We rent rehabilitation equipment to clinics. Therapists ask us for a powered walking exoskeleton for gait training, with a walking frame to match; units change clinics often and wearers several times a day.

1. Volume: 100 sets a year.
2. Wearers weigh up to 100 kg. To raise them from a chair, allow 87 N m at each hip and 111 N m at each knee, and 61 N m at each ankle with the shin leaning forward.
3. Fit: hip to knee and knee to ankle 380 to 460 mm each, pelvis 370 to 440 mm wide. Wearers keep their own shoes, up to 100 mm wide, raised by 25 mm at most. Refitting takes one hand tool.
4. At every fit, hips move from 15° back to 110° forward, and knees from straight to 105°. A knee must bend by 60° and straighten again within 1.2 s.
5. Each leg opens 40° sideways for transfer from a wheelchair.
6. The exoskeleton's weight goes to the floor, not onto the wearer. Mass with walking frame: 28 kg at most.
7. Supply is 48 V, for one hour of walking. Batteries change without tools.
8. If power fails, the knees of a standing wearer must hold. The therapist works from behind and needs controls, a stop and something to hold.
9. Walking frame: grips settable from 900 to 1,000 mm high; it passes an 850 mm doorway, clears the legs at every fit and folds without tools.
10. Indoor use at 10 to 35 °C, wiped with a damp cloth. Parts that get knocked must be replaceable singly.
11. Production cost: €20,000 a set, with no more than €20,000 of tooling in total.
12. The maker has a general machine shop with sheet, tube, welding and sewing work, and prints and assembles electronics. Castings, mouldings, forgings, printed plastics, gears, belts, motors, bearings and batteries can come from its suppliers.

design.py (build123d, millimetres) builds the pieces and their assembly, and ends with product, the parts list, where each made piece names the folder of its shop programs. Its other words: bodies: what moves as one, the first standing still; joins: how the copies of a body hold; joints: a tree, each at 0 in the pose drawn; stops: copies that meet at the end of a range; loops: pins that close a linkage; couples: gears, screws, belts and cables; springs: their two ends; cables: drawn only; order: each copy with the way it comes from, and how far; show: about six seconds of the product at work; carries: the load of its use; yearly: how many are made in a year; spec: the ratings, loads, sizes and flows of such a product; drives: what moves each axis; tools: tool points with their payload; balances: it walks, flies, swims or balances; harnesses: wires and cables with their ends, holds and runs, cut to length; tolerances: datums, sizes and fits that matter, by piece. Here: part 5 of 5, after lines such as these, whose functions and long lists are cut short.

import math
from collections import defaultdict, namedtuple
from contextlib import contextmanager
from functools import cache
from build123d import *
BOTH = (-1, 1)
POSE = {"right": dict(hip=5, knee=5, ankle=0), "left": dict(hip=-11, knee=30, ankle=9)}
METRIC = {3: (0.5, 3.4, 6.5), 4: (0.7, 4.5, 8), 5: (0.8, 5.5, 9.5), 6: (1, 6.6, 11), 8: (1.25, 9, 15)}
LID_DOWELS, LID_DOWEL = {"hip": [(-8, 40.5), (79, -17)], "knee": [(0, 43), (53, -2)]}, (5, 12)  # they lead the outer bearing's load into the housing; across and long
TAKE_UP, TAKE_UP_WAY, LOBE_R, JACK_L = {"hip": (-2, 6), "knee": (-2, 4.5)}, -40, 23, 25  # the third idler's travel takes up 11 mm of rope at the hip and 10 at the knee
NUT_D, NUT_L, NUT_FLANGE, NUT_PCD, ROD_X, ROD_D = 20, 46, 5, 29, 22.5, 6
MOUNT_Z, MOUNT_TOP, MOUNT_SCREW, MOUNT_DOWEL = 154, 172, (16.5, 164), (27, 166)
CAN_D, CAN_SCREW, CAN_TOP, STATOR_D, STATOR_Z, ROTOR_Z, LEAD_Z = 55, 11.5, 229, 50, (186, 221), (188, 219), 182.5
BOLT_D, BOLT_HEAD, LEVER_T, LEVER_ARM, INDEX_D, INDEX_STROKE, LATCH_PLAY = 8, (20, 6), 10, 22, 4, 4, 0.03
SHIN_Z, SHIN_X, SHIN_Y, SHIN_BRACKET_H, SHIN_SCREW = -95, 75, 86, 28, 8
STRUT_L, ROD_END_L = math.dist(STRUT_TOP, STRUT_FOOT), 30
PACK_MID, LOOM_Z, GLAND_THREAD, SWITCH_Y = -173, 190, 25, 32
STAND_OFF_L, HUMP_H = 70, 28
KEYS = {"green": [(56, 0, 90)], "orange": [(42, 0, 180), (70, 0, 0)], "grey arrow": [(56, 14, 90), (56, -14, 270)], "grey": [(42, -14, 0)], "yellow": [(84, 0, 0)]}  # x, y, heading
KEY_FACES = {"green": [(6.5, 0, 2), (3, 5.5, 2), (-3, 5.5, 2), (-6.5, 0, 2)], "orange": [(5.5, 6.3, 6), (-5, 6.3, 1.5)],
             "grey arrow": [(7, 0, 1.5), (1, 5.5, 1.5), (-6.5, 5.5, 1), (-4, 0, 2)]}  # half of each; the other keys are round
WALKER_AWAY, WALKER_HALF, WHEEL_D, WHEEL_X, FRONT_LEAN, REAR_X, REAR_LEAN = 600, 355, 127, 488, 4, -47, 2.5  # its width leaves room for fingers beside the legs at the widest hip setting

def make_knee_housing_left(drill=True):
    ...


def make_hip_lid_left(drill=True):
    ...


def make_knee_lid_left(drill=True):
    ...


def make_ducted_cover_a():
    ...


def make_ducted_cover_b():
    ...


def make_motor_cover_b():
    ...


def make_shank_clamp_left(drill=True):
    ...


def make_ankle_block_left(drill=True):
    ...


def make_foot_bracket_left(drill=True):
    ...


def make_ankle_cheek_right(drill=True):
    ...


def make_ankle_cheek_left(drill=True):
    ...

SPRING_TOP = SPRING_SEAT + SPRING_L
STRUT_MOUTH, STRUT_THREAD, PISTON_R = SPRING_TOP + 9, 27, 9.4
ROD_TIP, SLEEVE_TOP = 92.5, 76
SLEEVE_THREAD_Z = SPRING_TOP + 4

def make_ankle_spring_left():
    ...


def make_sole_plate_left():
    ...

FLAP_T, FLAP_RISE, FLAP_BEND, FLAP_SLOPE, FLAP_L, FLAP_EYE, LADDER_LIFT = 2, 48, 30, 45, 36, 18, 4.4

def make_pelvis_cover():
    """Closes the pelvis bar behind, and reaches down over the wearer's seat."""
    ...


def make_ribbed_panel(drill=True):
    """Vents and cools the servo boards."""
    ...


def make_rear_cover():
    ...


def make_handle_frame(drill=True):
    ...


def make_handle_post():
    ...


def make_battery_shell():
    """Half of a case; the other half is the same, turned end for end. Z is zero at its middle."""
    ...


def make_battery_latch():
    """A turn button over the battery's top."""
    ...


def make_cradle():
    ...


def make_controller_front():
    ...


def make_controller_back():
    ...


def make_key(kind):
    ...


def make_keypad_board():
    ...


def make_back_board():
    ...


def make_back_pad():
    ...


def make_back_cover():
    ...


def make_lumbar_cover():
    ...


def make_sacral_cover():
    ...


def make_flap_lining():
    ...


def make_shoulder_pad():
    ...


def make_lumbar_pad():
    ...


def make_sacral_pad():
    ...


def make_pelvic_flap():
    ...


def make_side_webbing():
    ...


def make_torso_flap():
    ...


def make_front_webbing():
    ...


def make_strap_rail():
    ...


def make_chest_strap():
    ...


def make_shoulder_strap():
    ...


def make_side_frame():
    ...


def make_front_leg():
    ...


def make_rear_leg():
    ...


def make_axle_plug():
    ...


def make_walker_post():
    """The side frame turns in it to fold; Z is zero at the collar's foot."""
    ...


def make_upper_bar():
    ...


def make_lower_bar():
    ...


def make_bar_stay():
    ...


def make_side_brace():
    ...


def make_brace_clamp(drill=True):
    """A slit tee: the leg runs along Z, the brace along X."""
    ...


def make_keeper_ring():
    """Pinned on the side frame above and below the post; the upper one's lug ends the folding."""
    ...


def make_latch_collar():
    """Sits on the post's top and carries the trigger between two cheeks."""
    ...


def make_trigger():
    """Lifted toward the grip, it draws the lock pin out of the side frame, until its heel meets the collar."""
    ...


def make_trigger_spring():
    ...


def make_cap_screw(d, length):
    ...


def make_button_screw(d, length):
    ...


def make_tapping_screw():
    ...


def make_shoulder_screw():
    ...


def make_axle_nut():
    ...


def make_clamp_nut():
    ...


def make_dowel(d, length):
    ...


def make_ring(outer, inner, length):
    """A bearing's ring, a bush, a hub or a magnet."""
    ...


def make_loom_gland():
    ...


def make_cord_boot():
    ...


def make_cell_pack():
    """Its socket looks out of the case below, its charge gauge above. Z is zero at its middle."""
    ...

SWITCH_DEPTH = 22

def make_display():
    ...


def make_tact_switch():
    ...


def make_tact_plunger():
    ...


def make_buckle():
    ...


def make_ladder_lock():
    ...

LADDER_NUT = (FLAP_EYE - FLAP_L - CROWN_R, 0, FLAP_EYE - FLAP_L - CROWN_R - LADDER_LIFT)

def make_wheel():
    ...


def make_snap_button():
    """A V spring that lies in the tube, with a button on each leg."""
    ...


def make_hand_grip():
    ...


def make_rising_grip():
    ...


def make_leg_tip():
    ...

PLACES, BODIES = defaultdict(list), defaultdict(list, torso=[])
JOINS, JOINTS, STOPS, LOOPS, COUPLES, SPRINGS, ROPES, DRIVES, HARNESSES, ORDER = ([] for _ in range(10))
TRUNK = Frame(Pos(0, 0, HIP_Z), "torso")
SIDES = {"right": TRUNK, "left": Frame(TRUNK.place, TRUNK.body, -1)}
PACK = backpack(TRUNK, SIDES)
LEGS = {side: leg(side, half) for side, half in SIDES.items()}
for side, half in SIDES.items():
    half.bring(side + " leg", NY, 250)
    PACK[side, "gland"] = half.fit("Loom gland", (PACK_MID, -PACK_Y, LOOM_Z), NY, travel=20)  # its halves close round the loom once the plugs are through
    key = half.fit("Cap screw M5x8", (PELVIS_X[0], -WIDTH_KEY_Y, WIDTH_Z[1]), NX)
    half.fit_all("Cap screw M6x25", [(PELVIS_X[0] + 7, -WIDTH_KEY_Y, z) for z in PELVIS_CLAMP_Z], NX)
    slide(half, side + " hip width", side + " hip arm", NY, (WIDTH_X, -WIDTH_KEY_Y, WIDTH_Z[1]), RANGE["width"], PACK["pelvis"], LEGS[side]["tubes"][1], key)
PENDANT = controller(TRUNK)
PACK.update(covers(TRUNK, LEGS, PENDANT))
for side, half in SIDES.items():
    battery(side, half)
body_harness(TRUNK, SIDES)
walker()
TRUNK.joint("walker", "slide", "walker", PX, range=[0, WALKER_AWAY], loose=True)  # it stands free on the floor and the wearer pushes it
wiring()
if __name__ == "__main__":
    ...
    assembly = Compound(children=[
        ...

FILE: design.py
        *[place * make_hip_lid_left() for place in PLACES["Hip lid left"]],  # Hip lid left
        *[place * make_motor_cover_b() for place in PLACES["Motor cover b"]],  # Motor cover b
        *[place * make_knee_housing_left() for place in PLACES["Knee housing left"]],  # Knee housing left
        *[place * make_knee_lid_left() for place in PLACES["Knee lid left"]],  # Knee lid left
        *[place * make_ankle_spring_left() for place in PLACES["Ankle spring left"]],  # Ankle spring left
        *[place * make_foot_bracket_left() for place in PLACES["Foot bracket left"]],  # Foot bracket left
        *[place * make_ankle_block_left() for place in PLACES["Ankle block left"]],  # Ankle block left
        *[place * make_shank_clamp_left() for place in PLACES["Shank clamp left"]],  # Shank clamp left
        *[place * make_sole_plate_left() for place in PLACES["Sole plate left"]],  # Sole plate left
        *[place * make_loom_gland() for place in PLACES["Loom gland"]],  # Loom gland
        *[place * make_keypad_board() for place in PLACES["Keypad board"]],  # Keypad board
        *[place * make_display() for place in PLACES["Display"]],  # Display
        *[place * make_tact_switch() for place in PLACES["Tact switch"]],  # Tact switch
        *[place * make_tact_plunger() for place in PLACES["Tact plunger"]],  # Tact plunger
        *[place * make_controller_front() for place in PLACES["Controller front"]],  # Controller front
        *[place * make_key("green") for place in PLACES["Key green"]],  # Key green
        *[place * make_key("orange") for place in PLACES["Key orange"]],  # Key orange
        *[place * make_key("grey arrow") for place in PLACES["Key grey arrow"]],  # Key grey arrow
        *[place * make_key("grey") for place in PLACES["Key grey"]],  # Key grey
        *[place * make_key("yellow") for place in PLACES["Key yellow"]],  # Key yellow
        *[place * make_controller_back() for place in PLACES["Controller back"]],  # Controller back
        *[place * make_tapping_screw() for place in PLACES["Tapping screw"]],  # Tapping screw
        *[place * make_cord_boot() for place in PLACES["Cord boot"]],  # Cord boot
        *[place * make_ring(12, 0, 3) for place in PLACES["Dock magnet"]],  # Dock magnet
        *[place * make_ducted_cover_a() for place in PLACES["Ducted cover a"]],  # Ducted cover a
        *[place * make_ankle_cheek_right() for place in PLACES["Ankle cheek right"]],  # Ankle cheek right
        *[place * make_ducted_cover_b() for place in PLACES["Ducted cover b"]],  # Ducted cover b
        *[place * make_ankle_cheek_left() for place in PLACES["Ankle cheek left"]],  # Ankle cheek left
        *[place * make_rear_cover() for place in PLACES["Rear cover"]],  # Rear cover
        *[place * make_ribbed_panel() for place in PLACES["Ribbed panel"]],  # Ribbed panel
        *[place * make_pelvis_cover() for place in PLACES["Pelvis cover"]],  # Pelvis cover
        *[place * make_handle_post() for place in PLACES["Handle post"]],  # Handle post
        *[place * make_handle_frame() for place in PLACES["Handle frame"]],  # Handle frame
        *[place * make_cradle() for place in PLACES["Cradle"]],  # Cradle
        *[place * make_battery_shell() for place in PLACES["Battery shell"]],  # Battery shell
        *[place * make_cell_pack() for place in PLACES["Cell pack"]],  # Cell pack
        *[place * make_battery_latch() for place in PLACES["Battery latch"]],  # Battery latch
        *[place * make_ring(11, 5.3, 0.5) for place in PLACES["Wave washer"]],  # Wave washer
        *[place * make_shoulder_screw() for place in PLACES["Shoulder screw"]],  # Shoulder screw
        *[place * make_back_board() for place in PLACES["Back board"]],  # Back board
        *[place * make_side_webbing() for place in PLACES["Side webbing"]],  # Side webbing
        *[place * make_back_pad() for place in PLACES["Back pad"]],  # Back pad
        *[place * make_back_cover() for place in PLACES["Back cover"]],  # Back cover
        *[place * make_lumbar_pad() for place in PLACES["Lumbar pad"]],  # Lumbar pad
        *[place * make_lumbar_cover() for place in PLACES["Lumbar cover"]],  # Lumbar cover
        *[place * make_sacral_pad() for place in PLACES["Sacral pad"]],  # Sacral pad
        *[place * make_sacral_cover() for place in PLACES["Sacral cover"]],  # Sacral cover
        *[place * make_pelvic_flap() for place in PLACES["Pelvic flap"]],  # Pelvic flap
        *[place * make_torso_flap() for place in PLACES["Torso flap"]],  # Torso flap
        *[place * make_flap_lining() for place in PLACES["Flap lining"]],  # Flap lining
        *[place * make_shoulder_strap() for place in PLACES["Shoulder strap"]],  # Shoulder strap
        *[place * make_shoulder_pad() for place in PLACES["Shoulder pad"]],  # Shoulder pad
        *[place * make_ladder_lock() for place in PLACES["Ladder lock"]],  # Ladder lock
        *[place * make_strap_rail() for place in PLACES["Strap rail"]],  # Strap rail
        *[place * make_chest_strap() for place in PLACES["Chest strap"]],  # Chest strap
        *[place * make_front_webbing() for place in PLACES["Front webbing"]],  # Front webbing
        *[place * make_buckle() for place in PLACES["Buckle"]],  # Buckle
        *[place * make_bar_stay() for place in PLACES["Bar stay"]],  # Bar stay
        *[place * make_upper_bar() for place in PLACES["Upper bar"]],  # Upper bar
        *[place * make_lower_bar() for place in PLACES["Lower bar"]],  # Lower bar
        *[place * make_walker_post() for place in PLACES["Walker post"]],  # Walker post
        *[place * make_latch_collar() for place in PLACES["Latch collar"]],  # Latch collar
        *[place * make_side_frame() for place in PLACES["Side frame"]],  # Side frame
        *[place * make_hand_grip() for place in PLACES["Hand grip"]],  # Hand grip
        *[place * make_rising_grip() for place in PLACES["Rising grip"]],  # Rising grip
        *[place * make_keeper_ring() for place in PLACES["Keeper ring"]],  # Keeper ring
        *[place * make_trigger_spring() for place in PLACES["Trigger spring"]],  # Trigger spring
        *[place * make_trigger() for place in PLACES["Trigger"]],  # Trigger
        *[place * make_snap_button() for place in PLACES["Snap button"]],  # Snap button
        *[place * make_front_leg() for place in PLACES["Front leg"]],  # Front leg
        *[place * make_brace_clamp() for place in PLACES["Brace clamp"]],  # Brace clamp
        *[place * make_side_brace() for place in PLACES["Side brace"]],  # Side brace
        *[place * make_rear_leg() for place in PLACES["Rear leg"]],  # Rear leg
        *[place * make_leg_tip() for place in PLACES["Leg tip"]],  # Leg tip
        *[place * make_clamp_nut() for place in PLACES["Clamp nut"]],  # Clamp nut
        *[place * make_axle_plug() for place in PLACES["Axle plug"]],  # Axle plug
        *[place * make_ring(12, 8.1, 30) for place in PLACES["Wheel sleeve"]],  # Wheel sleeve
        *[place * make_wheel() for place in PLACES["Wheel"]],  # Wheel
        *[place * make_axle_nut() for place in PLACES["Axle nut"]],  # Axle nut
        *[place * make_button_screw(3, 4) for place in PLACES["Button screw M3x4"]],  # Button screw M3x4
        *[place * make_button_screw(3, 6) for place in PLACES["Button screw M3x6"]],  # Button screw M3x6
        *[place * make_button_screw(3, 8) for place in PLACES["Button screw M3x8"]],  # Button screw M3x8
        *[place * make_button_screw(3, 10) for place in PLACES["Button screw M3x10"]],  # Button screw M3x10
        *[place * make_button_screw(4, 6) for place in PLACES["Button screw M4x6"]],  # Button screw M4x6
        *[place * make_button_screw(4, 8) for place in PLACES["Button screw M4x8"]],  # Button screw M4x8
        *[place * make_button_screw(4, 10) for place in PLACES["Button screw M4x10"]],  # Button screw M4x10
        *[place * make_button_screw(4, 16) for place in PLACES["Button screw M4x16"]],  # Button screw M4x16
        *[place * make_button_screw(5, 12) for place in PLACES["Button screw M5x12"]],  # Button screw M5x12
        *[place * make_button_screw(5, 16) for place in PLACES["Button screw M5x16"]],  # Button screw M5x16
        *[place * make_button_screw(5, 30) for place in PLACES["Button screw M5x30"]],  # Button screw M5x30
        *[place * make_button_screw(6, 40) for place in PLACES["Button screw M6x40"]],  # Button screw M6x40
        *[place * make_cap_screw(3, 10) for place in PLACES["Cap screw M3x10"]],  # Cap screw M3x10
        *[place * make_cap_screw(3, 30) for place in PLACES["Cap screw M3x30"]],  # Cap screw M3x30
        *[place * make_cap_screw(4, 25) for place in PLACES["Cap screw M4x25"]],  # Cap screw M4x25
        *[place * make_cap_screw(5, 8) for place in PLACES["Cap screw M5x8"]],  # Cap screw M5x8
        *[place * make_cap_screw(5, 10) for place in PLACES["Cap screw M5x10"]],  # Cap screw M5x10
        *[place * make_cap_screw(5, 12) for place in PLACES["Cap screw M5x12"]],  # Cap screw M5x12
        *[place * make_cap_screw(6, 14) for place in PLACES["Cap screw M6x14"]],  # Cap screw M6x14
        *[place * make_cap_screw(6, 20) for place in PLACES["Cap screw M6x20"]],  # Cap screw M6x20
        *[place * make_cap_screw(6, 25) for place in PLACES["Cap screw M6x25"]],  # Cap screw M6x25
        *[place * make_cap_screw(6, 35) for place in PLACES["Cap screw M6x35"]],  # Cap screw M6x35
        *[place * make_cap_screw(6, 70) for place in PLACES["Cap screw M6x70"]],  # Cap screw M6x70
        *[place * make_cap_screw(8, 70) for place in PLACES["Cap screw M8x70"]],  # Cap screw M8x70
        *[place * make_dowel(4, 12) for place in PLACES["Dowel 4x12"]],  # Dowel 4x12
        *[place * make_dowel(4, 24) for place in PLACES["Dowel 4x24"]],  # Dowel 4x24
        *[place * make_dowel(5, 8) for place in PLACES["Dowel 5x8"]],  # Dowel 5x8
        *[place * make_dowel(*LID_DOWEL) for place in PLACES["Dowel 5x12"]],  # Dowel 5x12
        *[place * make_dowel(5, 30) for place in PLACES["Dowel 5x30"]],  # Dowel 5x30
        *[place * make_dowel(5, 32) for place in PLACES["Dowel 5x32"]],  # Dowel 5x32
        *[place * make_dowel(5, 40) for place in PLACES["Dowel 5x40"]],  # Dowel 5x40
        *[place * make_dowel(6, 16) for place in PLACES["Dowel 6x16"]],  # Dowel 6x16
        *[place * make_dowel(6, 35) for place in PLACES["Dowel 6x35"]],  # Dowel 6x35
        *[place * make_dowel(8, 14) for place in PLACES["Dowel 8x14"]],  # Dowel 8x14
        *[place * make_dowel(8, 35) for place in PLACES["Dowel 8x35"]],  # Dowel 8x35
        *[place * make_dowel(3, 16) for place in PLACES["Spring pin 3x16"]],  # Spring pin 3x16
        *[place * make_dowel(3, 20) for place in PLACES["Spring pin 3x20"]],  # Spring pin 3x20
        *[place * make_dowel(3, 30) for place in PLACES["Spring pin 3x30"]],  # Spring pin 3x30
    ])

BLACK, COVER, STEEL, CLOTH = "#26272a anodised", "#2c2d30 plastic", "stainless steel", "black fabric"
MADE = [
    ("aluminium 7075-T6", BLACK, "Hip housing right, Hip housing left, Knee housing right, Knee housing left, Hip lid right, Hip lid left, Knee lid right, Knee lid left, "
     "Hip link, Knee link, Thigh yoke, Thigh socket, Thigh tube, Shank tube, Width tube, Shank sleeve, Shank clamp right, Shank clamp left, Shin bracket, Ankle block right, "
     "Ankle block left, Foot bracket right, Foot bracket left, Ankle cheek right, Ankle cheek left, Strut can, Strut cap, Hip arm, Sole plate right, Sole plate left, Back board"),
    ("aluminium 7075-T6", "aluminium", "Motor mount, End block, Carriage, Joint pulley, Joint shaft, Idler, Latch lever"),
    ("aluminium 6061-T6", BLACK, "Motor can, End plate, Pelvis bar, Chassis, Ribbed panel, Handle frame, Handle post, Battery rail, "
     "Thigh shell, Cuff spacer, Side frame, Front leg, Rear leg, Side brace"),
    ("aluminium 6061-T6", "#26272a paint", "Walker post, Upper bar, Lower bar, Bar stay"),
    ("stainless steel 303", STEEL, "Hip rotor shaft, Knee rotor shaft, Strut rod, Strut sleeve"),
    ("alloy steel 42CrMo4", "blackened steel", "Idler pin, Swing pin, Ankle pin, Latch bolt"),
    ("spring steel", "blackened steel", "Trigger spring"),
    ("phenolic laminate", "#7a4a2a plastic", "Slide liner"),
    ("acetal (POM)", "black plastic", "Brace clamp, Axle plug"),
    ("PC-ABS V0", "#3b3d42 plastic", "Battery shell"),
    ("PA12", COVER, "Ducted cover a, Ducted cover b, Motor cover a, Motor cover b, Sensor cap, Knee guard, Hip shield, Knee shield, Rope guard, Slot plug, Loom guide, Loom ring, Heel cup, "
     "Pelvis cover, Rear cover, Battery latch, Cradle, Latch collar, Trigger, Keeper ring"),
    ("PA12", "#3b3d42 plastic", "Controller front, Controller back"),
    ("PA12", "#1f78c8 paint", "Hip cap"),
    ("ABS", COVER, "Shin shell"),
    ("rubber", "black rubber", "Tread, Sensor pad"),
    ("foam", "black foam", "Back pad, Lumbar pad, Sacral pad"),
    ("foam", CLOTH, "Thigh pad, Shin pad, Hip pad, Flap lining, Shoulder pad, Binding pad"),  # each is drawn as one with its sewn cover of coated fabric, 0.3 thick
    ("fabric", CLOTH, "Thigh strap, Calf strap, Foot binding, Back cover, Lumbar cover, Sacral cover, Pelvic flap, Side webbing, Front webbing, Torso flap, Shoulder strap, "
     "Strap rail, Chest strap, Thigh tape, Shin tape"),
    ("FR4", "green plastic", "Servo board, Power board, Processor board, Keypad board, Amplifier board"),
]


def thread(male, d, pitch, z0, z1, x=0):
    return [{"male": male, "d": d, "pitch": pitch, "from": [x, 0, z0], "to": [x, 0, z1]}]


def bought(name, grams, material="steel", finish=None, **more):
    return {"bought": name, "grams": grams, "material": material, "finish": finish or material, **more}


BALL_SCREW = "ball screw 12 x 2 with long flanged nut of 8 turns and wipers, 4 kN dynamic, 9 kN static, ends machined"
MOTOR = "frameless brushless motor 50 x 35, 48 V 235 W, 0.7 Nm rated, 1.6 Nm peak"
BRAKE, ENCODER = "spring-applied brake 48 V 7 W, 1.5 Nm, with D-bore hub", "kit encoder 1024 pulses with index, 5 V"
THRUST, PLUNGER = "angular contact ball bearing pair 7000A DB 10 x 26 x 16", "spring index plunger M8 x 1 with 4 mm pin and pull knob"
RATCHET, DIE_SPRING = "binding ratchet buckle with ladder strap 18 x 145", "die spring 25 x 44, heavy load (red), ISO 10243, 187 N/mm, shot-peened"
JOINT_RINGS = "deep groove ball bearing 6905-2RS 25 x 42 x 9"
ROD_END, WHEEL = "rod end bearing M6 female, ISO 12240-4", "walker wheel 127 x 24 with bearing sleeve"
BOUGHT = {
    "Ball screw": bought(BALL_SCREW, 148, threads=thread(True, 10, 1, LEAD_Z - 3, MOUNT_TOP)),
    "Ball nut": bought(BALL_SCREW, 76, threads=[t for s in BOTH for t in thread(False, 4, 0.7, 0, -NUT_FLANGE, s * NUT_PCD / 2)]),
    "Stator": bought(MOTOR, 275, finish="copper"),
    "Rotor": bought(MOTOR, 74),
    "Knee brake": bought(BRAKE, 210),
    "Brake hub": bought(BRAKE, 12),
    "Motor encoder": bought(ENCODER, 12, "plastic", "black plastic"),
    "Encoder hub": bought(ENCODER, 2, "aluminium"),
    "Joint sensor": bought("absolute magnetic angle sensor 24 x 5, 5 V", 4, "plastic", "black plastic"),
    "Sensor magnet": bought("NdFeB encoder magnet 6 x 3, magnetised across its diameter", 0.6),
    "Dock magnet": {"bought": "MAGNET 12x3"},
    "Thrust bearing": bought(THRUST, 27),
    "Thrust bearing inner": bought(THRUST, 11),
    **dict.fromkeys(["Small bearing", "Small bearing inner"], {"bought": "BEARING 686"}),
    "Joint bearing": bought(JOINT_RINGS, 26),
    "Joint bearing inner": bought(JOINT_RINGS, 16),
    "Guide rod": bought("hardened ground shaft 6 h6", 36),
    "Guide bush": bought("polymer plain bush 6 x 8 x 15", 0.5, "plastic", "#d8c98a plastic"),
    "Idler bush": bought("PTFE-lined plain bush 8 x 10 x 6", 1.2, "bronze"),
    "Hinge bush": bought("PTFE-lined steel plain bush 10 x 12 x 20", 5),
    "Locknut": bought("bearing locknut M10 x 1, 16 square x 6.5, with locking set screw", 8, finish="blackened steel", threads=thread(False, 10, 1, 0, 6.5)),
    "Rivet": {"bought": "RIVET 4x6", "finish": "blackened steel"},
    "Jack screw": {"bought": f"ISO4026 M6x{JACK_L}", "finish": "blackened steel"},
    "Sunk screw": {"bought": "ISO10642 M4x8", "finish": "blackened steel"},
    "Jam nut": {"bought": "ISO4035 M6"},
    "Hole plug": bought("blanking plug for an 8 mm hole", 0.3, "rubber", "black rubber"),
    "Tapping screw": {"bought": "TAPPING 2.9x9.5"},
    "Axle nut": {"bought": "ISO7040 M8"},
    "Clamp nut": {"bought": "ISO7040 M6"},
    "Wave washer": bought("light wave spring washer 5.3 x 11, 20 N at 0.5 mm", 0.1, "spring steel", "blackened steel"),
    "Shoulder screw": bought("precision shoulder screw 5 x 5, M4", 3, STEEL, threads=thread(True, 4, 0.7, 0, -7)),
    "Plunger body": bought(PLUNGER, 4, STEEL, "chrome", threads=thread(True, 8, 1, 0, 1 - LEVER_T)),
    "Plunger knob": bought(PLUNGER, 9, STEEL, "chrome"),
    **dict.fromkeys(["Ankle spring right", "Ankle spring left"], bought(DIE_SPRING, 58, "spring steel", "red paint")),
    "Rod end": bought(ROD_END, 22, finish="chrome", threads=thread(False, 6, 1, -ROD_END_L, -16)),
    "Rod end ball": bought(ROD_END, 5, finish="chrome"),
    "Foot sensor": bought("force sensing film with heel and toe zones", 6, "plastic", "#8a8d90 plastic"),
    "Tie mount": bought("screw-on cable tie mount", 0.4, "nylon", "black plastic"),
    "Loom gland": bought("split cable gland M25 x 1.5 for leads with plugs", 16, "nylon", "black plastic", threads=thread(True, GLAND_THREAD, 1.5, 0, -6)),
    "Stand-off": bought("hexagon stand-off M3 x 70, male and female", 5, "aluminium", threads=thread(True, 3, 0.5, 0, -8) + thread(False, 3, 0.5, STAND_OFF_L, STAND_OFF_L - 8)),
    "Braking resistor": bought("thick-film power resistor SOT-227, 22 ohm 200 W", 30, "plastic", "black plastic"),
    **{f"Spring pin 3x{length}": bought(f"slotted spring pin ISO 8752 3 x {length}", length / 25, "spring steel", "blackened steel") for length in (16, 20, 30)},
    "Edge grommet": bought("sleeve grommet for a 14 mm hole", 0.7, "rubber", "black rubber"),
    "Cord boot": bought("cable strain relief grommet 10 mm", 2, "rubber", "black rubber"),
    "Tube plug": bought("ribbed tube plug 25 mm", 2, "plastic", COVER),
    "Cell pack": bought("lithium-ion battery pack 7S2P 21700, 24 V 8 Ah 30 A, with protection board, thermistor, gauge and blade socket", 1040, "plastic", "#2f62a8 plastic"),
    "Battery dock": bought("battery blade connector, 2 poles, 60 V 30 A", 28, "plastic", "black plastic"),
    "Stop button": bought("latching stop button 16 mm, low head, two positively opening contacts, 60 V 1 A", 12, "plastic", "black plastic", threads=thread(True, 16, 1, 0, -SWITCH_DEPTH)),
    "Power switch": bought("latching push switch 16 mm, 60 V 2 A", 14, STEEL, threads=thread(True, 16, 1, 0, -SWITCH_DEPTH)),
    "Switch nut": bought("panel nut M16 x 1", 3, "brass", threads=thread(False, 16, 1, 0, 3)),
    "Display": bought("monochrome LCD module 192 x 64, SPI, 3.3 V 0.2 W", 34, "plastic", "#b9d3ae plastic"),
    **dict.fromkeys(["Tact switch", "Tact plunger"], bought("tactile switch 6 x 6 x 4.3, 12 V 50 mA", 0.1, "plastic", "black plastic")),
    "Buckle": bought("webbing buckle 50 mm", 8, "acetal", "black plastic"),
    "Ladder lock": bought("ladder lock buckle 25 mm", 5, "acetal", "black plastic"),
    "Ratchet buckle": bought(RATCHET, 22, "aluminium", "dark grey paint", threads=thread(False, 4, 0.7, 0, LADDER_LIFT - 0.2)),
    "Ladder strap": bought(RATCHET, 8, "nylon", "black plastic", threads=[{"male": False, "d": 4, "pitch": 0.7, "from": LADDER_NUT, "to": [LADDER_NUT[0] - 4.5, *LADDER_NUT[1:]]}]),
    "Wheel": bought(WHEEL, 170, "plastic", "black plastic"),
    "Wheel sleeve": bought(WHEEL, 14),
    "Hand grip": bought("hand grip 25 x 140", 42, "rubber", "black rubber"),
    "Rising grip": bought("hand grip 25 x 104", 32, "rubber", "black rubber"),
    "Leg tip": bought("walker tip 28 mm", 20, "rubber", "black rubber"),
    "Snap button": bought("double-ended snap button spring clip 6 mm for 25 mm tube", 5, "spring steel", "zinc steel", flexible=True),
}
STANDARDS = {"Cap screw": "ISO4762", "Button screw": "ISO7380", "Dowel": "ISO2338"}

# Screws in metal, the jack screws and the strut's cap and sleeve take medium thread locker; the clamp screws of the slides stay dry.
PIECES = {
    **{name: {"folder": name.lower().replace(" ", "_"), "material": material, "finish": finish} for material, finish, names in MADE for name in names.split(", ")},
    **{"Key " + kind: {"folder": "key_" + kind.replace(" ", "_") if kind in KEY_FACES else "key", "material": "PA12", "finish": kind.split()[0] + " plastic"} for kind in KEYS},
    **{name: {"bought": name.replace(kind, code), "finish": "blackened steel"} for name in PLACES for kind, code in STANDARDS.items() if name.startswith(kind)},
    **BOUGHT,
}
PIECES["Strut can"]["threads"] = thread(False, STRUT_THREAD, 1, STRUT_MOUTH, SPRING_TOP - 2)
PIECES["Strut cap"]["threads"] = thread(True, STRUT_THREAD, 1, SPRING_TOP, STRUT_MOUTH - 2)
PIECES["Strut rod"]["threads"] = thread(True, 6, 1, ROD_TIP, SPRING_TOP + 2)
PIECES["Strut sleeve"]["threads"] = thread(False, 6, 1, SLEEVE_TOP, SLEEVE_THREAD_Z)
PIECES["Latch bolt"]["threads"] = thread(True, BOLT_D, METRIC[BOLT_D][0], LEVER_T, -1)
PIECES["Latch lever"]["threads"] = thread(False, BOLT_D, METRIC[BOLT_D][0], LEVER_T, 0) + thread(False, 8, 1, LEVER_T, 0, LEVER_ARM)


def stride(right, left, pushed, seconds=0.55):
    """One moment of the gait: hip, knee and ankle of each leg, and the walker's lead."""
    angles = {f"{side} {joint}": a - POSE[side][joint] for side, leg in (("right", right), ("left", left)) for joint, a in zip(("hip", "knee", "ankle"), leg)}
    return {"move": {**angles, "walker": pushed, **{side + " wheel": math.degrees(2 * pushed / WHEEL_D) for side in SIDES}}, "seconds": seconds}


GAIT = [(5, 5, 0), (0, 3, 3), (-5, 3, 8), (-11, 6, 9), (-11, 30, 9), (14, 66, 5), (32, 52, 2), (22, 5, 0)]  # from mid-stance round to heel strike


def from_the_root(joints, body="torso"):
    return [j for joint in joints if joint["on"] == body for j in (joint, *from_the_root(joints, joint["moves"]))]


product = {
    "name": "Gait-training exoskeleton with walker",
    "yearly": 100,
    "pieces": PIECES,
    "bodies": BODIES,
    "joins": JOINS,
    "tolerances": {"together": [["Shank clamp " + side, "Shank sleeve"] for side in SIDES]},
    "joints": from_the_root(JOINTS),
    "stops": STOPS,
    "loops": LOOPS,
    "couples": COUPLES,
    "springs": SPRINGS,
    "drives": DRIVES,
    # The thigh, shank and foot of a wearer of 100 kg.
    "tools": [tool for got in LEGS.values() for tool in (
        {"on": got["thigh shell"], "at": got["thigh"].point((0, 110, -173)), "payload_kg": 10},
        {"on": got["shin shell"], "at": got["shank"].point((0, SHIN_Y, -160)), "payload_kg": 4.6},
        {"on": got["foot"]["sole"], "at": got["foot"]["plate"].point((50, 0, 30)), "payload_kg": 1.5})],
    "balances": True,  # it walks, but its wearer keeps the balance on the walker
    "carries": [{"on": [LEGS["right"]["foot"]["sole"]], "newtons": 1000}],  # a wearer of 100 kg, on the standing leg
    # 48 V: two 24 V packs in series behind a 15 A fuse; each servo board has a 7 A fuse, and the knee brakes one of 1 A. From 62 V, the braking resistor takes what the motors return.
    # 12 V 1 A and 5 V 1 A: converters on the power board, behind the power switch and an inrush resistor; they feed the processor board, the hand controller and the servo boards' logic.
    # Each motor (5.4 A, 12 A peak), encoder and joint sensor: its own servo board, through that leg's loom. The knee's board also drives the brake (0.15 A) and reads the foot.
    # The stop button has two contacts: one carries the brakes' current; the other holds the drives' 48 V on and ENABLE high.
    # The boards share one CAN bus. If the processor hangs, its watchdog drops ENABLE within 10 ms; the bridges stay open and the brakes closed until the therapist arms them again.
    "cables": ROPES,
    "harnesses": HARNESSES,
    "order": ORDER,
    "show": [stride(GAIT[k % 8], GAIT[(k + 4) % 8], 120 * (k % 4 > 0), 0.75) for k in range(1, 9)],
    "spec": {
        "grams": 24900 + 3000,
        "volts": 48,
        "run_hours": 1,
        "loads": [{"joint": "right " + joint, "newton_metres": torque} for joint, torque in (("hip", 87), ("knee", 111), ("ankle", 61))],  # raising a wearer of 100 kg
    },
}
